We supply spindle heads to builders of special-purpose machines, who bolt them to a feed slide and drive them by belt from their own motor. We need a compact BT30 power head for boring, milling, drilling and tapping.

1. Volume: 1,500 a year. It sells in the middle of the market: accurate, but without the price of a machining-centre spindle.
2. Tools: BT30 holders to MAS 403, with 7:24 taper, 31.75 mm gauge diameter, 16.1 mm drive slots and an M12 thread in the small end. One operator changes them a few times a shift. The holder is pulled in with at least 3,000 N; if that is done by hand, it takes no more than 10 N m.
3. Drive: 1.5 kW, up to 6,000 rpm, both directions. Builders' pulleys have a 25 mm bore, an 8 mm keyway and hubs 36 to 40 mm long.
4. Loads: 1,500 N drilling thrust and 600 N side force at the gauge face, 500 N belt pull at the middle of the hub, and 20 N m tapping peaks.
5. Mounting: four M10 tapped holes in the slide, 82 mm across by 110 mm along, bolted from above. The spindle axis is horizontal, 49 mm above the slide.
6. Size: within 290 x 115 x 110 mm. Tool-clamping gear may extend the length to 400 mm, also during a tool change.
7. Mass: 12 kg at most, so that one fitter can lift it.
8. Surroundings: coolant splash and chips at the nose, belt dust at the tail. With no tool fitted, nothing may stand proud of the turning nose.
9. Accuracy: 0.01 mm run-out at most in the taper.
10. Heat: 30 degrees rise at most at top speed.
11. Upkeep: no routine bearing lubrication.

# The design

**1. What the loads come to**

At 3,000 rpm, 1.5 kW is 1,500 / (2π x 50) = 4.8 N m, so the 20 N m tapping peak sizes the drive. I place the front bearing pair's centre 57 mm from the nose end and the rear pair's at 178 mm. With cut and belt at their worst directions, the front carries about 1,070 N and the rear about 970 N. Drilling adds 1,500 N of thrust.

**2. The tool socket sets the front bearing size**

At the front journal's shoulder the taper is still 24.9 mm across. A 35 mm journal, 34.4 mm in its grinding relief, leaves a 4.8 mm wall. A 30 mm journal would leave about 2.3 mm. A 40 mm journal takes 68 mm bearings, and the fixed bolt pattern then leaves only 1.5 mm of iron beside an 11 mm bolt hole. With 62 mm bearings that wall is 4.5 mm. So the front runs on 35 x 62 mm bearings. Their mean diameter times speed is 48.5 x 6,000 = 291,000, which suits grease.

**3. One pair locates the shaft; the rest must not fight it**

- Two 7007C angular contact bearings stand back to back, 6 mm apart, with a light 70 N preload to limit heat.
- A 6007 behind them backs up the shaft in heavy side cuts. Its inner spacer is ground so that it stands in the middle of its end play and takes no thrust.
- Two 6006 bearings carry the belt end. Their outer rings slide in a 55.02 mm bore, and a 100 N wave washer between them takes up their play. Over 121 mm, a 30 degree rise lengthens the shaft by about 0.04 mm. The rear cap stays 2.5 mm clear of the rings.

Fixing the rear rings as well would turn that growth into thrust on the pair.

**4. The rotor goes in from the front**

The housing has a 62 mm front seat, a 56 mm step and a 55 mm rear seat. The rear bearings pass through the step, so the complete rotor can be checked on the bench and then pushed in. Drilling thrust runs from the shaft's shoulder through the first bearing and the outer rings into the step.

Bearing widths vary, so each front cap's flange is ground until its spigot nips the outer rings by 0.02 mm. That costs a fitting step, but it avoids shims.

**5. Clamping the holder by hand**

A spring-loaded drawbar needs a release force above 3,000 N. At 6 bar that is a piston of about 80 mm, behind the pulley, for a few changes a shift. I choose an M12 rod through the shaft with a plain nut on the tail. By T / (0.2d), 3,000 N takes about 7.2 N m. The rod's stress is 3,000 / 84.3 = 36 N/mm².

The rod alone stretches only 0.028 mm at 3,000 N, but a cold one grows about 0.08 mm as it warms by 30 degrees in a warm head, and would lose all its pull. So four disc springs, 25 x 12.2 x 1.5 mm, sit under the nut between two hard washers: two nested pairs, set against each other. Between 4,170 N, the pull at 10 N m, and 3,000 N, springs and rod together give 0.18 mm. The growth then costs about 1,170 x 0.08 / 0.18 = 520 N.

If the nut could run back more than 34 mm, the rod could slide out of the nose. A 4 mm spring pin across the rod stops the nut after 18 mm, with the rod's tip still 16 mm inside.

Two notches in the nose rim, 13 mm wide and 6 mm deep, take a spanner that holds the shaft.

**6. Drive keys inside the rim**

Keys on a flush gauge face would stand proud. The gauge face therefore lies 6 mm inside a rim of 54 mm bore, and two 15.9 mm keys end flush with the rim. The recess can hold chips, which the notches let out.

**7. Keeping coolant out without a rubbing lip**

At 6,000 rpm the 59 mm nose runs at 18.5 m/s, too fast for an ordinary nitrile lip. The front cap instead forms a stepped gap, 0.3 mm radially and 0.5 mm axially, with a catch groove. Behind it a 55 mm flinger throws what gets through into a gutter. Each groove drains downward. At the tail, a 0.3 mm gap with a grease groove keeps out belt dust.

**8. Pulley seat**

The tail is 25 mm across, with an 8 x 7 x 28 key. A 20 N m peak puts 1,600 N on the key, or 1,600 / (20 x 2.7) = 30 N/mm² in the hub. A slotted M22 nut clamps the hub against a 36 mm collar, because the shaft's own shoulder is only 27.85 mm across its flat. A brass-tipped set screw holds the nut when the spindle reverses.

**9. Housing material**

Aluminium saves mass, but over 30 degrees its 62 mm bore grows about 0.02 mm more than the steel bearings. A steel block of 164 x 103 x 97 mm starts at 12.9 kg, much of it to be cut away. Grey iron cast round a core leaves the long side walls, the bevels and the chamber unmachined. The 78 mm chamber between the seats also saves about 1 kg.

**10. Making it at 1,500 a year**

- Housing: sand-cast with the parting at the axis, 1 degree draft and 2.5 mm machining stock; stress-relieved, milled and bored. Both seats are ground in one holding, so they line up.
- Shaft: 20MnCr5, turned, gun-drilled, case-hardened with its threads left soft, and ground between centres. The taper is ground last, from the journals. Reliefs at the shoulders give the wheel room.
- Drive keys: milled 42CrMo4, hardened, flanks ground.
- Caps, flinger, spacers, tube, collar and pulley nut: turned C45. Clamped rings have ground faces.
- Drawbar: tempered 42CrMo4 rod, threaded on the lathe and cross-drilled, with a broached socket.
- Washers for the disc springs: turned 42CrMo4, hardened, faces ground.
- Bought: bearings, M30 x 1.5 lock nut, support ring, wave washer, O-ring, pulley key, screws, drawbar nut, disc springs and spring pin.

**11. Order of assembly**

1. Measure the bearings; grind the fitted spacer and the front cap's flange to suit.
2. Screw the drive keys on.
3. From the tail, slide on the front cap with its O-ring, then the flinger, the first 7007, inner and outer spacers, the second 7007, fitted and outer spacers, the 6007 and the spacer tube. The cap must go first, since it cannot pass the nose.
4. Add a 6006, the support ring and wave washer, the other 6006 and the lock nut. Check drag and run-out.
5. Push the rotor into the housing from the front and tighten the front cap crosswise.
6. Fit the rear cap with grease in its groove, then the collar, pulley key, pulley nut and set screw.
7. Slide a washer, the disc springs and the other washer onto the drawbar, screw on its nut and drive in the spring pin behind it. Insert the drawbar. Run in and check run-out again.

**12. Check against the brief**

1. Volume: the processes suit it. Price: not costed; parts and fitting time must be priced before release.
2. Holder fit: met, with a 7:24 taper of 31.75 mm, 15.9 mm keys for the 16.1 mm slots and an M12 rod. Pull: not yet sure. Tightened to 10 N m at a friction factor of 0.2, it is about 4,170 N at first and 4,170 - 520 = 3,650 N once a cold rod has warmed by 30 degrees. A factor of 0.24 would leave only 2,950 N, so a lubricant for thread and nut face must be specified. Before release, the pull must be measured as a cold rod warms in a warm head.
3. Drive: power and speed suit the bearings, at 291,000 against roughly 500,000 for grease, and locking screws hold the lock nut and the pulley nut in either direction; a full-speed run is to be tested. Pulley fit: met, since the tail takes hubs of 35 to 41 mm.
4. Loads: strength met by calculation; bearing life and preload are open. The first 7007 sees a static equivalent of 0.5 x 1,070 + 0.46 x 1,500 = 1.2 kN, against a rating of roughly 10 kN. Fatigue life must still be worked out for the builders' duty. The shaft's tail is thinnest under the pulley keyway, with 2.25 mm left over the bore. Even a whole tube that thin, 17 mm outside, would see only 29 N/mm² in torsion at 20 N m. The belt adds 500 x 19.5 / 341 = 29 N/mm² in bending. Combined, that is 58 N/mm², or 175 with a threefold notch effect, where the steel endures roughly 400.
5. Mounting: met, with four 11 mm holes at 82 x 110 mm, open from above, and the axis 49 mm up.
6. Size: met, at 262 x 103 x 97 mm within 290 x 115 x 110 mm. The length is 339 mm with the drawbar clamped and 359 mm with it drawn clear of the holder; 400 mm is allowed.
7. Mass: met, at 10.4 kg of 12 kg.
8. Flush nose: met, as the spring pin stops the drawbar's nut before the rod can reach the rim. Sealing: to be tested.
9. Run-out: to be tested.
10. Temperature rise: to be tested.
11. No routine lubrication: met, as every bearing is greased for life.

The trade-offs, and what stays open:

- Light preload runs cool, but once mounted it is an estimated 70 to 210 N. Drilling thrust above about 2.8 times that, 200 to 590 N, unloads the second 7007. This is open: 1,500 N needs about 540 N of mounted preload, so a more heavily preloaded pair and its heat must be worked out.
- The 6007 runs almost unloaded, so skidding needs a test.
- The operator taps the rod to free the holder.
- New bearings need the fitted spacer and front cap fitted again.
- The iron outside each bolt counterbore is only 2 mm thick, and 1.5 mm at the chamfered mouth.

design.py (build123d, millimetres) builds the pieces and their assembly, and ends with product, the parts list, where each made piece names the folder of its shop programs. Its other words: bodies: what moves as one, the first standing still; joins: how the copies of a body hold; joints: a tree, each at 0 in the pose drawn; after: joints that move first; holds_by: the pair that keeps a setting, or hand, or load; flexible: thin and springy; stops: copies that meet at the end of a range; order: each copy with the way it comes from, and how far; show: about six seconds of the product at work; stands: false if it is held, hung or bolted down; mounted: what a wall, door or bench holds; comes_out: pulls right out; part_of: the larger machine; yearly: how many are made in a year; spec: the ratings, loads, sizes and flows of such a product; tolerances: datums, sizes and fits that matter, by piece.

FILE: design.py
"""BT30 belt-driven power head: a five-bearing spindle in a cast-iron block, with a hand drawbar."""
from math import cos, radians, sin, tan

from build123d import *


SMALL_EDGE, EDGE, BIG_EDGE = 0.2, 0.5, 1  # chamfers on machined edges

# Housing
CENTRE = 49  # axis above the base
HEIGHT, BODY_L, BODY_W, BEVEL = 97, 155, 95, 10
WIDTH, COLUMN_L = 103, 29  # over the four bolt columns
BOSS_D, BOSS_L = 88, 9
BOLTS_X, BOLTS_Y, BOLT_HOLE, BOLT_SINK, BOLT_SINK_H = 110, 82, 11, 17, 11  # for ISO 4762 M10, tightened to 25 N m
DRAFT, CAST_R, STOCK = 1, 3, 2.5  # the casting parts at the axis
CHAMBER_D, CHAMBER_R, STEP_D, STEP_L = 78, 6, 56, 6  # cored room between the seats, and the step before it, which the rear bearings pass
UNDERCUT_D, UNDERCUT_W = 63, 2  # at the ground shoulder of the front seat

# Bearings
FRONT_D, FRONT_OD, FRONT_B = 35, 62, 14  # 7007 and 6007; the journal is 0 to 0.004 tight in the pair's measured bores, so their preload stays light
JOURNAL_BAND = 0.003  # the front journal is ground within this, each way
REAR_D, REAR_OD, REAR_B = 30, 55, 13  # 6006
REAR_SEAT, FRONT_BORE = REAR_D + 0.01, FRONT_OD + 0.01  # k5 and H6
REAR_BORE = REAR_OD + 0.02  # G6: the rings still slide when the four bolts close it by 0.007
LEAD_IN, LEAD_L, LEAD_DEEP = 60, 1, 0.25  # cone at a bore's mouth, and at the end of the rear journal
FRONT_LAND, REAR_LAND, OUTER_LAND = 43, 37, 55  # shoulders that touch one ring only
SPACER_L, TUBE_L, TUBE_LIP, LIP_GAP = 6, 70, 5, 1.5
RIB_D, RIB_BACK = 44, 1  # centres an outer spacer on the inner one until the housing takes it
WAVE_H, WAVE_FREE = 2.5, 5  # a wave washer between the rear outer rings preloads both
PLAY = 0.04  # spacers and spigots clear their seat's nominal size by this
LOCK_OD, LOCK_FACE, LOCK_B, PITCH = 45, 40, 12, 1.5  # lock nut M30 x 1.5
LOCK_CREST = 29.85  # of its thread, 6g: the rear bearings pass over it

# Caps and labyrinths
CAP_L, CAP_LINES, LINE_W, LINE_DEEP = 17, (4.5, 10.5), 0.7, 0.5
REAR_CAP_D, REAR_CAP_L = 80, 12
SPIGOT_L, NIP = 6, 0.02  # bearings come under width, so the front flange is ground back until its spigot nips the measured stack by NIP
SEAL_D, SEAL_CORD, SEAL_ROOT, SEAL_W = 59, 1.5, 59.6, 2  # O-ring on that spigot, and its groove
REAR_SPIGOT_L = 3  # it ends short of the rear outer rings, which slide as the shaft warms
GAP, END_GAP, MOUTH_L, WEB_L = 0.3, 0.5, 8, 4  # running gaps across and along
CATCH_AT, CATCH_W, CATCH_D, GUTTER_D, DRAIN_D = 3, 3.15, 62, 59, 2.5  # grooves that gather coolant round the nose and the flinger's edge
FLINGER_D, FLINGER_RIM = 55, 9
NUT_ROOM, GREASE_W, GREASE_D = 48, 1.6, 40  # in the rear cap
SCREWS, FRONT_CIRCLE, REAR_CIRCLE, FRONT_SCREW_L, REAR_SCREW_L = 4, 74, 67, 20, 16
SCREW_D, SCREW_PITCH, SCREW_HOLE, SCREW_SINK, SCREW_SINK_H = 5, 0.8, 5.5, 9.5, 5.5  # ISO 4762 M5, set in thread locker
TAP_DEEP, TAP_DRILL_DEEP = 12, 15

# Shaft
LENGTH, NOSE_D, NOSE_OUT = 262, 59, 17
NOTCH_W, NOTCH_DEEP = 13, 6  # open notches in the rim of the nose: they take a spanner and let chips off the gauge face
GAUGE_D, TAPER = 31.75, 7 / 24  # BT30 taper to MAS 403
GAUGE_AT, RECESS_D, ROOT_R = NOTCH_DEEP, 54, 0.5  # nothing stands proud of the rim, so the gauge face lies level with the notches' floor
THROAT_D, THROAT_DEEP, BORE_D = 18, 73, 12.5
CENTRE_D, CENTRE_ANGLE = 14, 60  # the tail's centre seat, on which threads are cut and journals ground
WAIST_D, PILOT_L = FRONT_D - 2 * EDGE, 6
RELIEF_W, RELIEF_DEEP = 2.5, 0.3  # at ground shoulders
RUNOUT_DEEP = 1.15  # of the reliefs behind threads
TAIL_D, TAIL_L, SEAT_L, TAIL_THREAD = 25, 50, 34, 22  # pulley seat 25 h6 for hubs 35 to 41 long (shorter ones take a ring), then M22 x 1.5
COLLAR_D, COLLAR_L = 36, 7  # the pulley is clamped against this collar
KEY_W, KEY_H, KEY_L, KEY_DEEP, KEYWAY_W = 8, 7, 28, 4, 7.97  # DIN 6885 A, tight in a keyway of 8 P9

# Drive keys
DOG_W, DOG_FROM, DOG_L, DOG_R = 15.9, 16.5, 10, 4  # BT30
DOG_SEAT_W, DOG_SEAT_L, DOG_SEAT_DEEP = 15.92, 53.2, 4  # one slot across the gauge face takes both
DOG_SCREW_D, DOG_PITCH, DOG_SCREW_L, DOG_HOLE, DOG_SINK, DOG_SINK_H = 4, 0.7, 12, 4.5, 7.5, 4.2  # ISO 4762 M4, set in thread locker
DOG_TAP_DEEP, DOG_DRILL_DEEP = 8, 10
DOG_H, DOG_AT = GAUGE_AT + DOG_SEAT_DEEP, DOG_FROM + DOG_L / 2

# Pulley nut and drawbar
NUT_OD, NUT_B, NUT_BEVEL = 36, 9, 2
NUT_SLOTS, NUT_SLOT_W, NUT_SLOT_DEEP, NUT_SLOT_R = 4, 5, 3, 1.25
GRUB_D, GRUB_PITCH, GRUB_L, GRUB_TURN = 4, 0.7, 6, 45  # a set screw between two slots locks the nut
ROD_D, ROD_PITCH, ROD_OUT, ROD_EDGE = 12, 1.75, 77, 1.5  # M12, the stud thread of a BT30 holder
ROD_L, ROD_FRONT_THREAD, ROD_REAR_THREAD = 305, 30, 85  # 13 of thread stand in a holder
ROD_AF, ROD_SOCKET, ROD_PILOT, ROD_MOUTH = 6, 6, 8, 7.5  # a key in the tail end turns and holds the rod
HEX_AF, HEX_H = 18, 10.8  # ISO 4032 M12
DISC_OD, DISC_ID, DISC_T, DISC_RISE = 25, 12.2, 1.5, 0.26  # disc springs under that nut, drawn clamped; free, they rise 0.55
PACK_RING_D, PACK_RING_L = 26, 4  # a hard washer at each end carries their outer edges
PIN_D, PIN_L, PIN_WALL = 4, 18, 0.8  # a spring pin across the rod keeps the nut on
NUT_BACK = 18  # the nut's way to that pin: even with the springs left off, the rod can't reach out of the nose
SHAFT_TURN, NUT_TURN, HEX_TURN = 12, -5, 30

# Places along the axis, from the nose
BOSS_AT = NOSE_OUT + CAP_L
MIDDLE_AT = BOSS_AT + BOSS_L + BODY_L / 2
BACK_AT = MIDDLE_AT + BODY_L / 2
NECK_AT = NOSE_OUT + MOUTH_L - END_GAP
FLINGER_AT = NOSE_OUT + MOUTH_L + WEB_L + END_GAP
PAIR_AT = BOSS_AT + SPIGOT_L
SPACER_AT = PAIR_AT + FRONT_B
FITTED_AT = SPACER_AT + SPACER_L + FRONT_B
THIRD_AT = FITTED_AT + SPACER_L
TUBE_AT = THIRD_AT + FRONT_B
REAR_AT = TUBE_AT + TUBE_L
WAVE_AT = REAR_AT + REAR_B
LOCK_AT = WAVE_AT + WAVE_H + REAR_B
STEP_AT = REAR_AT - TUBE_LIP - LIP_GAP
RUNOUT_AT = LOCK_AT - BIG_EDGE
TAIL_AT = LENGTH - TAIL_L
COLLAR_AT = TAIL_AT - COLLAR_L
KEY_AT = TAIL_AT + END_GAP + KEY_L / 2  # the key also keeps the collar on
NUT_AT = TAIL_AT + SEAT_L
ROD_AT = LENGTH + ROD_OUT - ROD_L
DISC_AT = LENGTH + PACK_RING_L
DISC_END = DISC_AT + 2 * (2 * DISC_T + DISC_RISE)
HEX_AT = DISC_END + PACK_RING_L
PIN_AT = HEX_AT + HEX_H + NUT_BACK + PIN_D / 2
TAPER_END = GAUGE_AT + (GAUGE_D - THROAT_D) / TAPER
CHAMBER_FROM, CHAMBER_TO = TUBE_AT + STEP_L, REAR_AT - STEP_L / 2

UP = (Align.CENTER, Align.CENTER, Align.MIN)
POINT = tan(radians(31)) / 2  # height of a drill's point to its diameter
CENTRE_CONE = 0.5 / tan(radians(CENTRE_ANGLE / 2))  # and of a centre seat


def turned(outline):
    """Revolves (diameter, z) corners about Z."""
    with BuildPart() as part:
        with BuildSketch(Plane.XZ):
            Polygon(*[(d / 2, z) for d, z in outline], align=None)
        revolve(axis=Axis.Z)
    return part.part


def ring(bore, outside, start, length):
    return turned([(bore, start), (outside, start), (outside, start + length), (bore, start + length)])


def bevelled_ring(bore, outside, length, edge=EDGE):
    with BuildPart() as part:
        add(ring(bore, outside, 0, length))
        chamfer(part.edges().filter_by(GeomType.CIRCLE), edge)
    return part.part


def tapped(d, pitch, deep, drilled):
    """A blind tapped hole under z = 0."""
    core = d - pitch
    return turned([(0, 0), (d, 0), (d, -deep), (core, -deep), (core, -drilled), (0, -drilled - POINT * core)])


def drafted(half, low, high):
    """Corners of a section that is widest at the parting."""
    side = [(half - abs(z) * tan(radians(DRAFT)), z) for z in (low, 0, high)]
    return side + [(-u, z) for u, z in reversed(side)]


def screw_places(circle):
    return PolarLocations(circle / 2, SCREWS, 45)


def dog_places():
    return PolarLocations(DOG_AT, 2, 90)


CAST_LOW, CAST_HIGH = -CENTRE - STOCK, HEIGHT - CENTRE + STOCK
BORE_LEAD = EDGE / tan(radians(LEAD_IN / 2))
HOUSING_BORE = [(0, BOSS_AT), (FRONT_BORE + 2 * EDGE, BOSS_AT), (FRONT_BORE, BOSS_AT + BORE_LEAD), (FRONT_BORE, TUBE_AT - UNDERCUT_W),
                (UNDERCUT_D, TUBE_AT - UNDERCUT_W), (UNDERCUT_D, TUBE_AT), (STEP_D, TUBE_AT), (STEP_D, CHAMBER_TO), (REAR_BORE, CHAMBER_TO + BORE_LEAD),
                (REAR_BORE, BACK_AT - BORE_LEAD), (REAR_BORE + 2 * EDGE, BACK_AT), (0, BACK_AT)]


def make_block():
    """Body and bolt columns as cast, still overlong and overwide; the spindle's axis is X."""
    wall = drafted(BODY_W / 2, BEVEL - CENTRE, HEIGHT - CENTRE - BEVEL)[:3]
    side = [(wall[0][0] - BEVEL - STOCK, CAST_LOW), *wall, (wall[2][0] - BEVEL - STOCK, CAST_HIGH)]
    with BuildPart() as block:
        with BuildSketch(Plane.YZ):
            Polygon(*side, *[(-y, z) for y, z in reversed(side)], align=None)
        extrude(amount=BODY_L, both=True)
        with BuildSketch(Plane.XZ), GridLocations(BOLTS_X, 0, 2, 1):
            Polygon(*drafted(COLUMN_L / 2, CAST_LOW, CAST_HIGH), align=None)
        extrude(amount=WIDTH, both=True)
        upright = block.edges().filter_by(lambda edge: abs(edge.tangent_at().Z) > 0.5)
        fillet(upright.filter_by_position(Axis.Y, -BODY_W / 2, BODY_W / 2).filter_by_position(Axis.X, -BODY_L / 2, BODY_L / 2), CAST_R)
    return block.part


def make_chamber():
    with BuildPart() as room:
        with BuildSketch(Plane.YZ.offset(CHAMBER_FROM - MIDDLE_AT)):
            Circle(CHAMBER_D / 2)
        extrude(amount=CHAMBER_TO - CHAMBER_FROM)
        fillet(room.edges().filter_by(GeomType.CIRCLE), CHAMBER_R)
    return room.part


def make_housing():
    front = Plane((BOSS_AT - MIDDLE_AT, 0, 0), x_dir=(0, 1, 0), z_dir=(-1, 0, 0))
    back = Plane.YZ.offset(BODY_L / 2)
    with BuildPart() as housing:
        add(make_block())
        with Locations((0, 0, -CENTRE)):  # base, top, ends and column sides are milled
            Box(BODY_L, WIDTH, HEIGHT, align=UP, mode=Mode.INTERSECT)
        with BuildSketch(front):
            Circle(BOSS_D / 2)
        extrude(amount=-BOSS_L)
        add(make_chamber(), mode=Mode.SUBTRACT)
        with Locations(Plane.YZ.offset(-MIDDLE_AT)):  # both bearing seats, in line
            add(turned(HOUSING_BORE), mode=Mode.SUBTRACT)
        for face, circle in ((front, FRONT_CIRCLE), (back, REAR_CIRCLE)):
            with Locations(face), screw_places(circle):
                add(tapped(SCREW_D, SCREW_PITCH, TAP_DEEP, TAP_DRILL_DEEP), mode=Mode.SUBTRACT)
        with Locations((0, 0, HEIGHT - CENTRE)), GridLocations(BOLTS_X, BOLTS_Y, 2, 2):
            CounterBoreHole(BOLT_HOLE / 2, BOLT_SINK / 2, BOLT_SINK_H)
            CounterSinkHole(BOLT_SINK / 2, BOLT_SINK / 2 + EDGE, BIG_EDGE, 90)
    return housing.part


SHAFT_STEPS = [  # diameter, where it ends, chamfer there
    (NOSE_D, NECK_AT, EDGE), (FRONT_LAND, FLINGER_AT, EDGE), (FRONT_D, TUBE_AT + PILOT_L, EDGE), (WAIST_D, STEP_AT, EDGE),
    (LOCK_CREST, COLLAR_AT, BIG_EDGE), (TAIL_D, NUT_AT, EDGE), (TAIL_THREAD, LENGTH, BIG_EDGE)]
SHAFT_RELIEFS = [  # on the diameter, start, depth
    (FRONT_D, FLINGER_AT, RELIEF_DEEP), (REAR_D, STEP_AT, RELIEF_DEEP), (REAR_D, RUNOUT_AT, RUNOUT_DEEP),
    (TAIL_D, COLLAR_AT, RELIEF_DEEP), (TAIL_THREAD, NUT_AT, RUNOUT_DEEP)]
REAR_LEAD = [(REAR_SEAT, RUNOUT_AT - LEAD_L), (REAR_SEAT - 2 * LEAD_DEEP, RUNOUT_AT)]
THROAT_END = GAUGE_AT + THROAT_DEEP
SHAFT_BORE = [(0, 0), (RECESS_D, 0), (RECESS_D, GAUGE_AT), (GAUGE_D, GAUGE_AT), (THROAT_D, TAPER_END), (THROAT_D, THROAT_END),
              (BORE_D, THROAT_END + POINT * (THROAT_D - BORE_D)), (BORE_D, LENGTH - CENTRE_CONE * (CENTRE_D - BORE_D)), (CENTRE_D, LENGTH), (0, LENGTH)]


def make_dog_seat():
    with BuildPart() as seat:
        with BuildSketch():
            RectangleRounded(DOG_SEAT_W, DOG_SEAT_L, DOG_R)
        extrude(amount=DOG_H)
        fillet(seat.edges().group_by(Axis.Z)[-1], ROOT_R)
        with Locations(Pos(0, 0, DOG_H) * Rot(0, 180, 0)), dog_places():
            add(tapped(DOG_SCREW_D, DOG_PITCH, DOG_TAP_DEEP, DOG_DRILL_DEEP))
    return seat.part


def make_shaft():
    with BuildPart() as shaft:
        for d, end, edge in SHAFT_STEPS:
            add(turned([(0, 0), (d, 0), (d, end - edge), (d - 2 * edge, end), (0, end)]))
        add(ring(BORE_D, REAR_SEAT, STEP_AT, RUNOUT_AT - STEP_AT))
        chamfer(shaft.faces().sort_by(Axis.Z)[0].edges(), BIG_EDGE)
        for d, at, deep in SHAFT_RELIEFS:
            add(ring(d - 2 * deep, NOSE_D, at, RELIEF_W), mode=Mode.SUBTRACT)
        add(turned([*REAR_LEAD, (NOSE_D, RUNOUT_AT)]), mode=Mode.SUBTRACT)
        add(turned(SHAFT_BORE), mode=Mode.SUBTRACT)
        add(make_dog_seat(), mode=Mode.SUBTRACT)
        with BuildSketch(Plane.YZ):
            RectangleRounded(NOTCH_W, 2 * NOTCH_DEEP, ROOT_R)
        extrude(amount=NOSE_D, both=True, mode=Mode.SUBTRACT)
        with BuildSketch(Plane.YZ.offset(TAIL_D / 2 - KEY_DEEP)), Locations((0, KEY_AT)):
            SlotOverall(KEY_L, KEYWAY_W, rotation=90)
        extrude(amount=KEY_H, mode=Mode.SUBTRACT)
    return shaft.part


def make_drive_key():
    """X points away from the spindle's axis; the chamfer on top leads the holder's slot in."""
    with BuildPart() as key:
        with BuildSketch() as outline:
            Rectangle(DOG_L, DOG_W)
            fillet(outline.vertices().group_by(Axis.X)[-1], DOG_R)
        extrude(amount=DOG_H)
        chamfer(key.edges().group_by(Axis.Z)[-1], BIG_EDGE)
        chamfer(key.edges().group_by(Axis.Z)[0], EDGE)
        with Locations((0, 0, DOG_H)):
            CounterBoreHole(DOG_HOLE / 2, DOG_SINK / 2, DOG_SINK_H)
    return key.part


CAP_FLANGE, CAP_END, WEB_END = CAP_L - NIP, CAP_L + SPIGOT_L, MOUTH_L + WEB_L
MOUTH_D, WEB_D, FLINGER_ROOM = NOSE_D + 2 * GAP, FRONT_LAND + 2 * GAP, FLINGER_D + 2 * GAP
CAP_OUTSIDE = [(BOSS_D - 2 * BIG_EDGE, 0), (BOSS_D, BIG_EDGE), (BOSS_D, CAP_FLANGE - EDGE), (BOSS_D - 2 * EDGE, CAP_FLANGE),
               (FRONT_OD - PLAY, CAP_FLANGE), (FRONT_OD - PLAY, CAP_END - EDGE), (FRONT_OD - PLAY - 2 * EDGE, CAP_END)]
CAP_INSIDE = [(FLINGER_ROOM, CAP_END), (FLINGER_ROOM, WEB_END), (WEB_D, WEB_END), (WEB_D, MOUTH_L), (MOUTH_D, MOUTH_L), (MOUTH_D, 0)]
SEAL_AT = CAP_L + (SPIGOT_L - SEAL_W) / 2
DRAINS = (CATCH_AT + CATCH_W / 2, WEB_END + CATCH_W / 2)


def make_front_cap():
    with BuildPart() as cap:
        add(turned(CAP_OUTSIDE + CAP_INSIDE))
        add(ring(NOSE_D, CATCH_D, CATCH_AT, CATCH_W), mode=Mode.SUBTRACT)
        add(ring(FLINGER_D, GUTTER_D, WEB_END, CATCH_W), mode=Mode.SUBTRACT)
        add(ring(SEAL_ROOT, FRONT_OD, SEAL_AT, SEAL_W), mode=Mode.SUBTRACT)
        for at in CAP_LINES:
            add(ring(BOSS_D - 2 * LINE_DEEP, BOSS_D, at, LINE_W), mode=Mode.SUBTRACT)
        with Locations(Rot(180, 0, 0)), screw_places(FRONT_CIRCLE):
            CounterBoreHole(SCREW_HOLE / 2, SCREW_SINK / 2, SCREW_SINK_H)
        with BuildSketch(Plane.YZ), Locations(*[(0, at) for at in DRAINS]):  # they open downward
            Circle(DRAIN_D / 2)
        extrude(amount=BOSS_D, mode=Mode.SUBTRACT)
    return cap.part


ROOM_END, COLLAR_HOLE = COLLAR_AT + END_GAP - BACK_AT, COLLAR_D + 2 * GAP
GREASE_AT = (ROOM_END + REAR_CAP_L - GREASE_W) / 2
REAR_OUTSIDE = [(REAR_OD - PLAY - 2 * EDGE, -REAR_SPIGOT_L), (REAR_OD - PLAY, EDGE - REAR_SPIGOT_L), (REAR_OD - PLAY, 0), (REAR_CAP_D - 2 * EDGE, 0),
                (REAR_CAP_D, EDGE), (REAR_CAP_D, REAR_CAP_L - EDGE), (REAR_CAP_D - 2 * EDGE, REAR_CAP_L)]
REAR_INSIDE = [(COLLAR_HOLE, REAR_CAP_L), (COLLAR_HOLE, ROOM_END), (NUT_ROOM, ROOM_END), (NUT_ROOM, -REAR_SPIGOT_L)]


def make_rear_cap():
    with BuildPart() as cap:
        add(turned(REAR_OUTSIDE + REAR_INSIDE))
        add(ring(COLLAR_D, GREASE_D, GREASE_AT, GREASE_W), mode=Mode.SUBTRACT)
        with Locations((0, 0, REAR_CAP_L)), screw_places(REAR_CIRCLE):
            CounterBoreHole(SCREW_HOLE / 2, SCREW_SINK / 2, SCREW_SINK_H)
    return cap.part


RING_BORE, FLINGER_L = FRONT_D + PLAY, PAIR_AT - FLINGER_AT


def make_flinger():
    with BuildPart() as flinger:
        add(ring(RING_BORE, FLINGER_D, 0, FLINGER_RIM))
        add(ring(RING_BORE, FRONT_LAND, 0, FLINGER_L))
        chamfer(flinger.edges().filter_by(GeomType.CIRCLE).group_by(SortBy.RADIUS)[0], EDGE)
    return flinger.part


def make_inner_spacer():
    """As long as the outer spacer within 0.002, so that the matched pair keeps the preload ground into it."""
    return bevelled_ring(RING_BORE, FRONT_LAND, SPACER_L)


def make_fitted_spacer():
    """Ground at assembly to the 6007's measured offset: that bearing then stands in the middle of its end play and takes no thrust."""
    return make_inner_spacer()


def make_outer_spacer():
    with BuildPart() as spacer:
        add(ring(OUTER_LAND, FRONT_OD - PLAY, 0, SPACER_L))
        chamfer(spacer.edges().filter_by(GeomType.CIRCLE).group_by(SortBy.RADIUS)[-1], EDGE)
        add(ring(RIB_D, OUTER_LAND, RIB_BACK, SPACER_L - 2 * RIB_BACK))
    return spacer.part


def make_pulley_collar():
    return bevelled_ring(TAIL_D + PLAY, COLLAR_D, COLLAR_L, SMALL_EDGE)


TUBE_OUTSIDE = [(FRONT_LAND - 2 * EDGE, 0), (FRONT_LAND, EDGE), (FRONT_LAND, TUBE_L - (FRONT_LAND - REAR_LAND) / 2), (REAR_LAND, TUBE_L)]
TUBE_INSIDE = [(REAR_D + PLAY, TUBE_L), (REAR_D + PLAY, TUBE_L - TUBE_LIP), (RING_BORE, TUBE_L - TUBE_LIP), (RING_BORE, EDGE), (RING_BORE + 2 * EDGE, 0)]


def make_spacer_tube():
    return turned(TUBE_OUTSIDE + TUBE_INSIDE)


GRUB_PLACE = Rot(0, 0, GRUB_TURN) * Pos(TAIL_THREAD / 2, 0, NUT_B / 2) * Rot(0, 90, 0)  # its tip on the thread, Z outward


def make_pulley_nut():
    with BuildPart() as nut:
        add(ring(TAIL_THREAD, NUT_OD, 0, NUT_B))
        for end, size in ((0, NUT_BEVEL), (-1, BIG_EDGE)):
            chamfer(nut.faces().sort_by(Axis.Z)[end].outer_wire().edges(), size)
        with BuildSketch(), PolarLocations(NUT_OD / 2, NUT_SLOTS):  # for a hook spanner
            RectangleRounded(2 * NUT_SLOT_DEEP, NUT_SLOT_W, NUT_SLOT_R)
        extrude(amount=NUT_B, mode=Mode.SUBTRACT)
        with Locations(GRUB_PLACE):
            Cylinder(GRUB_D / 2, TAIL_THREAD, mode=Mode.SUBTRACT)
    return nut.part


def make_drawbar():
    with BuildPart() as rod:
        Cylinder(ROD_D / 2, ROD_L, align=UP)
        chamfer(rod.edges().filter_by(GeomType.CIRCLE), ROD_EDGE)
        with Locations((0, 0, ROD_L)):
            add(turned([(0, 0), (ROD_MOUTH, 0), (ROD_AF, CENTRE_CONE * (ROD_AF - ROD_MOUTH)), (ROD_AF, -ROD_PILOT),
                        (0, -ROD_PILOT - POINT * ROD_AF)]), mode=Mode.SUBTRACT)
        with BuildSketch(Plane.XY.offset(ROD_L)):
            RegularPolygon(ROD_AF / 2, 6, major_radius=False)
        extrude(amount=-ROD_SOCKET, mode=Mode.SUBTRACT)
        with Locations((0, 0, PIN_AT - ROD_AT)):
            Cylinder(PIN_D / 2, 2 * ROD_D, rotation=(0, 90, 0), mode=Mode.SUBTRACT)
    return rod.part


def make_pack_washer():
    return bevelled_ring(DISC_ID, PACK_RING_D, PACK_RING_L, SMALL_EDGE)


# Bought parts
BALL_D, BALLS, BALL_CIRCLE = 7.1, 17, (FRONT_D + FRONT_OD) / 2  # of a 7007
DEEP_BALLS, SHIELD = 11, 0.5  # balls of a 6006 or 6007; thickness of a shield or seal
HEADS = {4: (7, 3, 2.2), 5: (8.5, 4, 2.75)}  # ISO 4762: head, socket and its depth
WAVE_OD, WAVE_ID, WAVE_T, SUPPORT_D, SUPPORT_OD = 54.6, 48, 0.6, 30.1, 42  # the wave washer, and the DIN 988 ring inside it
LOCK_SLOT_W, LOCK_SLOT_DEEP, LOCK_SCREW_D, LOCK_SCREW_AT = 5, 2, 6, 7
GRUB_AF, GRUB_SOCKET, TIP_D, TIP_OUT, TIP_IN = 2, 2.5, 1.9, 0.9, 1  # the brass tip spares the shaft's thread


def shields(bore, outside, width):
    """They hold the grease in, and clear the inner ring."""
    lip = (bore + outside) / 2 - 0.6 * BALL_D + 2 * GAP
    return [ring(lip, outside, at, SHIELD) for at in (BIG_EDGE, width - BIG_EDGE - SHIELD)]


def make_angular_outer():
    """The thick face, its back, lies on z = 0."""
    with BuildPart() as outer:
        add(bevelled_ring(BALL_CIRCLE + 0.4 * BALL_D, FRONT_OD, FRONT_B))
        with Locations((0, 0, FRONT_B / 2)):
            Cylinder(BALL_CIRCLE / 2 + 0.47 * BALL_D, FRONT_B, align=UP, mode=Mode.SUBTRACT)
            Torus(BALL_CIRCLE / 2, 0.52 * BALL_D, mode=Mode.SUBTRACT)
        add(shields(FRONT_D, FRONT_OD, FRONT_B))
    return outer.part


def make_angular_inner():
    with BuildPart() as inner:
        add(bevelled_ring(FRONT_D, BALL_CIRCLE - 0.6 * BALL_D, FRONT_B))
        add(ring(BALL_CIRCLE - 0.24 * BALL_D, BALL_CIRCLE + 0.24 * BALL_D, 2, FRONT_B - 4))  # cage
        with Locations((0, 0, FRONT_B / 2)), PolarLocations(BALL_CIRCLE / 2, BALLS):
            Sphere(BALL_D / 2)
    return inner.part


def make_ball_bearing(bore, outside, width):
    """A shielded deep-groove bearing: the inner ring with its balls, and the outer ring."""
    circle = (bore + outside) / 2
    with BuildPart() as inner:
        add(bevelled_ring(bore, circle - 0.6 * BALL_D, width))
        with Locations((0, 0, width / 2)), PolarLocations(circle / 2, DEEP_BALLS):
            Sphere(BALL_D / 2)
    with BuildPart() as outer:
        add(bevelled_ring(circle + 0.6 * BALL_D, outside, width))
        with Locations((0, 0, width / 2)):
            Torus(circle / 2, 0.51 * BALL_D, mode=Mode.SUBTRACT)
        add(shields(bore, outside, width))
    return inner.part, outer.part


def make_wave_washer():
    """Three waves, at their working height."""
    wave, turns = (WAVE_H - WAVE_T) / 2, [radians(a) for a in range(0, 360, 10)]
    rims = [Edge.make_spline([(d / 2 * cos(a), d / 2 * sin(a), wave + wave * cos(3 * a)) for a in turns], periodic=True) for d in (WAVE_ID, WAVE_OD)]
    with BuildPart() as washer:
        extrude(Face.make_surface_from_curves(*rims), amount=WAVE_T, dir=(0, 0, 1))
    return washer.part


def make_support_ring():
    return ring(SUPPORT_D, SUPPORT_OD, 0, WAVE_H)


def make_lock_nut():
    with BuildPart() as nut:
        add(turned([(REAR_D, 0), (LOCK_FACE, 0), (LOCK_OD, (LOCK_OD - LOCK_FACE) / 2), (LOCK_OD, LOCK_B), (REAR_D, LOCK_B)]))
        with PolarLocations(LOCK_OD / 2, 3, 60):
            Box(2 * LOCK_SLOT_DEEP, LOCK_SLOT_W, LOCK_B, align=UP, mode=Mode.SUBTRACT)
        with Locations((0, 0, LOCK_SCREW_AT)), PolarLocations(LOCK_OD / 2, 3):  # its three locking screws are drawn in one with it
            Cylinder(LOCK_SCREW_D / 2, 2, rotation=(0, 90, 0), mode=Mode.SUBTRACT)
            Cylinder(LOCK_SCREW_D / 4, 4, rotation=(0, 90, 0), mode=Mode.SUBTRACT)
    return nut.part


def make_key():
    with BuildPart() as key:
        with BuildSketch():
            SlotOverall(KEY_L, KEY_W)
        extrude(amount=KEY_H)
        chamfer(key.faces().filter_by(Axis.Z).edges(), 0.3)
    return key.part


def make_screw(d, length):
    head, socket, deep = HEADS[d]
    with BuildPart() as screw:
        add(turned([(0, -length), (d - 2 * EDGE, -length), (d, EDGE - length), (d, 0), (head, 0), (head, d - EDGE), (head - 2 * EDGE, d), (0, d)]))
        with BuildSketch(Plane.XY.offset(d)):
            RegularPolygon(socket / 2, 6, major_radius=False)
        extrude(amount=-deep, mode=Mode.SUBTRACT)
    return screw.part


def make_set_screw():
    """The steel screw and its brass tip."""
    with BuildPart() as tip:
        Cylinder(TIP_D / 2, TIP_OUT + TIP_IN, align=UP)
        chamfer(tip.edges().sort_by(Axis.Z)[0], SMALL_EDGE)
    with BuildPart() as screw:
        with Locations((0, 0, TIP_OUT)):
            Cylinder(GRUB_D / 2, GRUB_L - TIP_OUT, align=UP)
        chamfer(screw.edges().filter_by(GeomType.CIRCLE), 0.6 * GRUB_PITCH)
        add(tip.part, mode=Mode.SUBTRACT)
        with BuildSketch(Plane.XY.offset(GRUB_L)):
            RegularPolygon(GRUB_AF / 2, 6, major_radius=False)
        extrude(amount=-GRUB_SOCKET, mode=Mode.SUBTRACT)
    return screw.part, tip.part


def make_o_ring():
    """Drawn at its free size; fitted, it is stretched into its groove and squeezed by a fifth"""
    with BuildPart() as seal:
        Torus((SEAL_D + SEAL_CORD) / 2, SEAL_CORD / 2)
    return seal.part


def make_hex_nut():
    with BuildPart() as nut:
        with BuildSketch():
            RegularPolygon(HEX_AF / 2, 6, major_radius=False)
        extrude(amount=HEX_H)
        add(turned([(ROD_D, 0), (HEX_AF - 0.2, 0), (HEX_AF + 3, 1.2), (HEX_AF + 3, HEX_H - 1.2), (HEX_AF - 0.2, HEX_H), (ROD_D, HEX_H)]), mode=Mode.INTERSECT)
    return nut.part


def make_disc_spring():
    """Its outer edge stands on z = 0."""
    return turned([(DISC_OD, 0), (DISC_OD, DISC_T), (DISC_ID, DISC_RISE + DISC_T), (DISC_ID, DISC_RISE)])


def make_stop_pin():
    """Drawn as its hole squeezes it; the slot faces sideways, away from the nut."""
    with BuildPart() as pin:
        add(ring(PIN_D - 2 * PIN_WALL, PIN_D, -PIN_L / 2, PIN_L))
        Box(PIN_WALL, PIN_D, PIN_L, align=(Align.CENTER, Align.MIN, Align.CENTER), mode=Mode.SUBTRACT)
    return pin.part


def along(x, turn=0, back=False):
    """A place on the spindle's axis: Z runs to the tail (to the nose, if back) and X points down."""
    return Pos(x, 0, CENTRE) * Rot(turn, 0, 0) * Rot(0, 90, 0) * Rot(180 * back, 0, 0)


GRUB = along(NUT_AT, NUT_TURN) * GRUB_PLACE

if __name__ == "__main__":
    angular_outer, angular_inner = make_angular_outer(), make_angular_inner()
    front_inner, front_outer = make_ball_bearing(FRONT_D, FRONT_OD, FRONT_B)
    rear_inner, rear_outer = make_ball_bearing(REAR_D, REAR_OD, REAR_B)
    front_screw, rear_screw = make_screw(SCREW_D, FRONT_SCREW_L), make_screw(SCREW_D, REAR_SCREW_L)
    drive_key, key_screw, outer_spacer = make_drive_key(), make_screw(DOG_SCREW_D, DOG_SCREW_L), make_outer_spacer()
    set_screw, set_screw_tip = make_set_screw()
    pair = [along(SPACER_AT, back=True), along(SPACER_AT + SPACER_L)]  # back to back
    rear = [along(REAR_AT), along(WAVE_AT + WAVE_H)]
    pack_washer, disc_spring = make_pack_washer(), make_disc_spring()
    pack = [along(DISC_AT), along(DISC_AT + DISC_T), along(DISC_END - DISC_T, back=True), along(DISC_END, back=True)]  # two nested pairs
    assembly = Compound(children=[
        Pos(MIDDLE_AT, 0, CENTRE) * make_housing(),  # Housing-1
        along(0, SHAFT_TURN) * make_shaft(),  # Shaft-1
        *[along(DOG_H, SHAFT_TURN, back=True) * place * drive_key for place in dog_places()],  # Drive key
        *[along(DOG_SINK_H, SHAFT_TURN, back=True) * place * key_screw for place in dog_places()],  # Key screw
        along(NOSE_OUT) * make_front_cap(),  # Front cap-1
        along(NOSE_OUT + SEAL_AT + SEAL_W / 2) * make_o_ring(),  # O-ring-1
        along(BACK_AT) * make_rear_cap(),  # Rear cap-1
        along(FLINGER_AT) * make_flinger(),  # Flinger-1
        *[place * angular_outer for place in pair],  # Bearing 7007 outer ring
        *[place * angular_inner for place in pair],  # Bearing 7007 inner ring
        along(SPACER_AT) * make_inner_spacer(),  # Inner spacer-1
        along(FITTED_AT) * make_fitted_spacer(),  # Fitted spacer-1
        *[along(at) * outer_spacer for at in (SPACER_AT, FITTED_AT)],  # Outer spacer
        along(THIRD_AT) * front_outer,  # Bearing 6007 outer ring-1
        along(THIRD_AT) * front_inner,  # Bearing 6007 inner ring-1
        along(TUBE_AT) * make_spacer_tube(),  # Spacer tube-1
        *[place * rear_outer for place in rear],  # Bearing 6006 outer ring
        *[place * rear_inner for place in rear],  # Bearing 6006 inner ring
        along(WAVE_AT) * make_support_ring(),  # Support ring-1
        along(WAVE_AT) * make_wave_washer(),  # Wave washer-1
        along(LOCK_AT) * make_lock_nut(),  # Lock nut-1
        along(COLLAR_AT) * make_pulley_collar(),  # Pulley collar-1
        *[along(NOSE_OUT + SCREW_SINK_H, back=True) * place * front_screw for place in screw_places(FRONT_CIRCLE)],  # Front screw
        *[along(BACK_AT + REAR_CAP_L - SCREW_SINK_H) * place * rear_screw for place in screw_places(REAR_CIRCLE)],  # Rear screw
        along(KEY_AT, SHAFT_TURN) * Pos(TAIL_D / 2 - KEY_DEEP, 0, 0) * Rot(0, 90, 0) * make_key(),  # Pulley key-1
        along(NUT_AT, NUT_TURN) * make_pulley_nut(),  # Pulley nut-1
        GRUB * set_screw,  # Set screw-1
        GRUB * set_screw_tip,  # Set screw tip-1
        along(ROD_AT) * make_drawbar(),  # Drawbar-1
        along(HEX_AT, HEX_TURN) * make_hex_nut(),  # Drawbar nut-1
        *[along(at) * pack_washer for at in (LENGTH, DISC_END)],  # Pack washer
        *[place * disc_spring for place in pack],  # Disc spring
        along(PIN_AT) * Rot(0, 90, 0) * make_stop_pin(),  # Stop pin-1
    ])


def thread(male, d, pitch, start, end):
    return {"male": male, "d": d, "pitch": pitch, "from": [0, 0, start], "to": [0, 0, end]}


def made(folder, material, finish, **more):
    return {"folder": folder, "material": material, "finish": finish, **more}


def bearing(name, grams):
    return {"bought": name, "material": "bearing steel 100Cr6", "finish": "ground steel", "grams": grams}


def put(way, travel, *copies):
    """Along the axis: way is 1 from the tail, -1 from the nose."""
    return {"put": list(copies), "from": [way, 0, 0], "travel": travel}


BEARINGS = [(f"Bearing {kind} inner ring-{n}", f"Bearing {kind} outer ring-{n}") for kind, n in ((7007, 1), (7007, 2), (6007, 1), (6006, 1), (6006, 2))]
AXIS = {"at": [0, 0, CENTRE], "axis": [1, 0, 0]}
KEY_WAY = list(along(KEY_AT, SHAFT_TURN).x_axis.direction)
GRUB_AXIS = {"at": list(GRUB.position), "axis": list(GRUB.z_axis.direction)}
SET_SCREW, GRUB_NAME = ["Set screw-1", "Set screw tip-1"], "set screw with brass tip M4 x 6, socket 2"
DRIVE_KEYS, KEY_SCREWS = ["Drive key-1", "Drive key-2"], ["Key screw-1", "Key screw-2"]
PACK = ["Pack washer-1", *[f"Disc spring-{n + 1}" for n in range(4)], "Pack washer-2"]
PAIR_NAME = "angular contact bearing 7007C-2RZ, 35 x 62 x 14, 15 deg, P4, sealed and greased for life, of a matched DB pair with light preload 70 N"
THIRD_NAME = "deep groove ball bearing 6007-2Z, 35 x 62 x 14, P5, clearance C3"
REAR_NAME = "deep groove ball bearing 6006-2Z, 30 x 55 x 13, P5, clearance C3"

product = {
    "name": "BT30 power head",
    "yearly": 1500,
    "pieces": {
        "Housing": made("housing", "cast iron", "#2f8a2c paint"),
        "Shaft": made("shaft", "case-hardening steel 20MnCr5", "ground steel", threads=[
            thread(True, REAR_D, PITCH, RUNOUT_AT + RELIEF_W, COLLAR_AT), thread(True, TAIL_THREAD, PITCH, NUT_AT + RELIEF_W, LENGTH)]),
        "Drive key": made("drive_key", "alloy steel 42CrMo4", "ground steel"),
        "Front cap": made("front_cap", "steel C45", "blackened steel"),
        "Rear cap": made("rear_cap", "steel C45", "blackened steel"),
        "Flinger": made("flinger", "steel C45", "ground steel"),
        "Inner spacer": made("inner_spacer", "steel C45", "ground steel"),
        "Fitted spacer": made("fitted_spacer", "steel C45", "ground steel"),
        "Outer spacer": made("outer_spacer", "steel C45", "ground steel"),
        "Spacer tube": made("spacer_tube", "steel C45", "bright steel"),
        "Pulley collar": made("pulley_collar", "steel C45", "ground steel"),
        "Pulley nut": made("pulley_nut", "steel C45", "blackened steel", threads=[thread(False, TAIL_THREAD, PITCH, 0, NUT_B)]),
        "Drawbar": made("drawbar", "alloy steel 42CrMo4", "blackened steel", threads=[
            thread(True, ROD_D, ROD_PITCH, 0, ROD_FRONT_THREAD), thread(True, ROD_D, ROD_PITCH, ROD_L - ROD_REAR_THREAD, ROD_L)]),
        "Pack washer": made("pack_washer", "alloy steel 42CrMo4", "ground steel"),
        "Bearing 7007 outer ring": bearing(PAIR_NAME, 70),
        "Bearing 7007 inner ring": bearing(PAIR_NAME, 85),
        "Bearing 6007 outer ring": bearing(THIRD_NAME, 70),
        "Bearing 6007 inner ring": bearing(THIRD_NAME, 85),
        "Bearing 6006 outer ring": bearing(REAR_NAME, 55),
        "Bearing 6006 inner ring": bearing(REAR_NAME, 62),
        "Lock nut": {"bought": "precision lock nut M30 x 1.5, 45 x 12, radial screws", "material": "alloy steel 42CrMo4",
                     "finish": "blackened steel", "grams": 78, "threads": [thread(False, REAR_D, PITCH, 0, LOCK_B)]},
        "Support ring": {"bought": f"support ring DIN988 S {REAR_D} x {SUPPORT_OD} x {WAVE_H}, hardened and ground", "material": "spring steel",
                         "finish": "ground steel", "grams": 13},
        "Wave washer": {"bought": f"wave spring washer for bearing 6006, {WAVE_OD} x {WAVE_ID} x {WAVE_T}, free height {WAVE_FREE}, 100 N",
                        "material": "spring steel", "finish": "bright steel", "grams": 2.5, "flexible": True},
        "O-ring": {"bought": f"ORING {SEAL_D}x{SEAL_CORD}", "material": "rubber NBR", "finish": "black rubber"},
        "Set screw": {"bought": GRUB_NAME, "material": "steel, 45H", "finish": "blackened steel", "grams": 0.3,
                      "threads": [thread(True, GRUB_D, GRUB_PITCH, TIP_OUT, GRUB_L)]},
        "Set screw tip": {"bought": GRUB_NAME, "material": "brass", "finish": "brass", "grams": 0.05},
        "Front screw": {"bought": f"ISO4762 M5x{FRONT_SCREW_L}", "finish": "blackened steel"},
        "Rear screw": {"bought": f"ISO4762 M5x{REAR_SCREW_L}", "finish": "blackened steel"},
        "Key screw": {"bought": f"ISO4762 M4x{DOG_SCREW_L}", "finish": "blackened steel"},
        "Pulley key": {"bought": "parallel key DIN6885 A 8 x 7 x 28, steel C45", "material": "steel C45", "finish": "bright steel", "grams": 12},
        "Drawbar nut": {"bought": "ISO4032 M12", "finish": "zinc steel"},
        "Disc spring": {"bought": f"disc spring DIN2093 A {DISC_OD} x {DISC_ID} x {DISC_T}, free height 2.05", "material": "spring steel",
                        "finish": "bright steel", "grams": 4.4},
        "Stop pin": {"bought": f"spring pin ISO8752 {PIN_D} x {PIN_L}", "material": "spring steel", "finish": "bright steel", "grams": 1},
    },
    "bodies": {
        "frame": ["Housing-1"],
        "spindle": ["Shaft-1", "Flinger-1", "Inner spacer-1", "Fitted spacer-1", "Spacer tube-1", "Support ring-1", "Lock nut-1",
                    "Pulley collar-1", "Pulley key-1", *DRIVE_KEYS, *KEY_SCREWS, *[inner for inner, outer in BEARINGS]],
        "pulley nut": ["Pulley nut-1"],
        "set screw": SET_SCREW,
        "drawbar": ["Drawbar-1", "Stop pin-1"],
        "drawbar nut": ["Drawbar nut-1", *PACK],
    },
    "joins": [*[[inner, "Shaft-1", "press"] for inner, outer in BEARINGS], ["Pulley key-1", "Shaft-1", "press"],
              ["Stop pin-1", "Drawbar-1", "press"]],
    "joints": [
        {"name": "spin", "type": "hinge", "on": "frame", "moves": "spindle", **AXIS},
        # In use a holder on its front thread holds the drawbar; with the nut run back it also slides forward of 0
        {"name": "draw", "type": "turn-slide", "on": "spindle", "moves": "drawbar", **AXIS, "range": [0, LENGTH - ROD_AT], "comes_out": True},
        # With the drawbar drawn back, the nut also runs 22 further on, to the end of the thread
        {"name": "nut", "type": "screw", "on": "drawbar", "moves": "drawbar nut", **AXIS, "pitch": ROD_PITCH,
         "range": [0, 360 * NUT_BACK / ROD_PITCH]},
        # With a pulley fitted, the nut stops on its hub, short of the shoulder
        {"name": "pulley", "type": "screw", "on": "spindle", "moves": "pulley nut", **AXIS, "pitch": PITCH,
         "range": [0, 360 * (LENGTH - NUT_AT) / PITCH], "comes_out": True,
         "after": {"lock": 360, "draw.slide": LENGTH - ROD_AT}, "holds_by": ["Set screw tip-1", "Shaft-1"]},
        {"name": "lock", "type": "screw", "on": "pulley nut", "moves": "set screw", **GRUB_AXIS, "pitch": GRUB_PITCH,
         "range": [0, 360 * (NUT_OD - TAIL_THREAD) / 2 / GRUB_PITCH], "comes_out": True},
    ],
    "stops": [{"joint": "draw.slide", "at": 0, "between": ["Pack washer-1", "Shaft-1"]},
              {"joint": "nut", "at": 0, "between": ["Pack washer-1", "Shaft-1"]},
              {"joint": "nut", "at": 360 * NUT_BACK / ROD_PITCH, "between": ["Drawbar nut-1", "Stop pin-1"]},
              {"joint": "pulley", "at": 0, "between": ["Pulley nut-1", "Shaft-1"]},
              {"joint": "lock", "at": 0, "between": ["Set screw tip-1", "Shaft-1"]}],
    "order": [
        {"put": ["Housing-1"]},
        {"group": "cap", "steps": [{"put": ["Front cap-1"]}, put(1, 10, "O-ring-1")]},
        {"group": "spindle", "steps": [
            {"put": ["Shaft-1"]}, put(-1, 15, *DRIVE_KEYS), put(-1, 20, *KEY_SCREWS),
            put(1, 250, "@cap"), put(1, 240, "Flinger-1"), put(1, 230, *BEARINGS[0]),
            put(1, 220, "Inner spacer-1"), put(1, 220, "Outer spacer-1"), put(1, 210, *BEARINGS[1]),
            put(1, 200, "Fitted spacer-1"), put(1, 200, "Outer spacer-2"), put(1, 200, *BEARINGS[2]), put(1, 180, "Spacer tube-1"),
            put(1, 110, *BEARINGS[3]), put(1, 90, "Support ring-1"), put(1, 90, "Wave washer-1"), put(1, 90, *BEARINGS[4]), put(1, 80, "Lock nut-1")]},
        put(-1, 240, "@spindle"),  # checked for drag and run-out on the bench, it goes in as one
        put(-1, 45, *[f"Front screw-{n + 1}" for n in range(SCREWS)]),
        put(1, 80, "Rear cap-1"),
        put(1, 30, *[f"Rear screw-{n + 1}" for n in range(SCREWS)]),
        put(1, 60, "Pulley collar-1"),
        {"put": ["Pulley key-1"], "from": KEY_WAY, "travel": 15},
        put(1, 25, "Pulley nut-1"),
        {"put": SET_SCREW, "from": GRUB_AXIS["axis"], "travel": 10},
        {"group": "drawbar", "steps": [{"put": ["Drawbar-1"]}, *[put(1, 85, name) for name in PACK], put(1, 85, "Drawbar nut-1"),
                                       {"put": ["Stop pin-1"], "from": [0, 0, 1], "travel": 20}]},
        put(1, 240, "@drawbar"),
    ],
    "show": [
        {"move": {"nut": 720}, "seconds": 0.7}, {"move": {"draw.slide": 20}, "seconds": 0.6},
        {"move": {"draw.slide": 0}, "seconds": 0.6}, {"move": {"nut": 0}, "seconds": 0.7},
        {"move": {"spin": 1440}, "seconds": 3.5, "steady": True}],
    "tolerances": {"Shaft": {"features": [{"at": [FRONT_D / 2, 0, SPACER_AT], "size": [-JOURNAL_BAND, JOURNAL_BAND]}]},
                   "Front cap": {"features": [{"at": [(FRONT_OD - PLAY) / 2, 0, at], "size": "h8"} for at in (SEAL_AT - EDGE, SEAL_AT + SEAL_W + EDGE)]}},
    "stands": False,
    "mounted": ["Housing-1"],
    "part_of": "boring, milling and drilling machine",
    "spec": {
        "size": [LENGTH + ROD_OUT, WIDTH, HEIGHT], "grams": 10400, "rpm": 6000,
        "watts": 1500,  # passed on from the machine's motor by its belt; the head itself draws no current
        "mates": [["Shaft-1", "BT30 spindle"], ["Shaft-1", "keyed shaft 25", [KEY_AT, 0, CENTRE], [1, 0, 0]],
                  ["Drawbar-1", "M12", [ROD_AT, 0, CENTRE], [-1, 0, 0]]],
        "loads": [{"joint": "spin", "newton_metres": 20},  # tapping; 1.5 kW at 3000 rpm is 4.8
                  {"on": "Shaft-1", "newtons": 1500, "way": [1, 0, 0], "at": [GAUGE_AT, 0, CENTRE]},  # drilling
                  {"on": "Shaft-1", "newtons": 600, "way": [0, 1, 0], "at": [GAUGE_AT, 0, CENTRE]},  # milling
                  {"on": "Shaft-1", "newtons": 500, "way": [0, 0, 1], "at": [KEY_AT, 0, CENTRE]},  # belt
                  {"on": "Drawbar-1", "newtons": 3000, "way": [-1, 0, 0], "at": [TAPER_END, 0, CENTRE]}],  # the holder's pull
    },
}
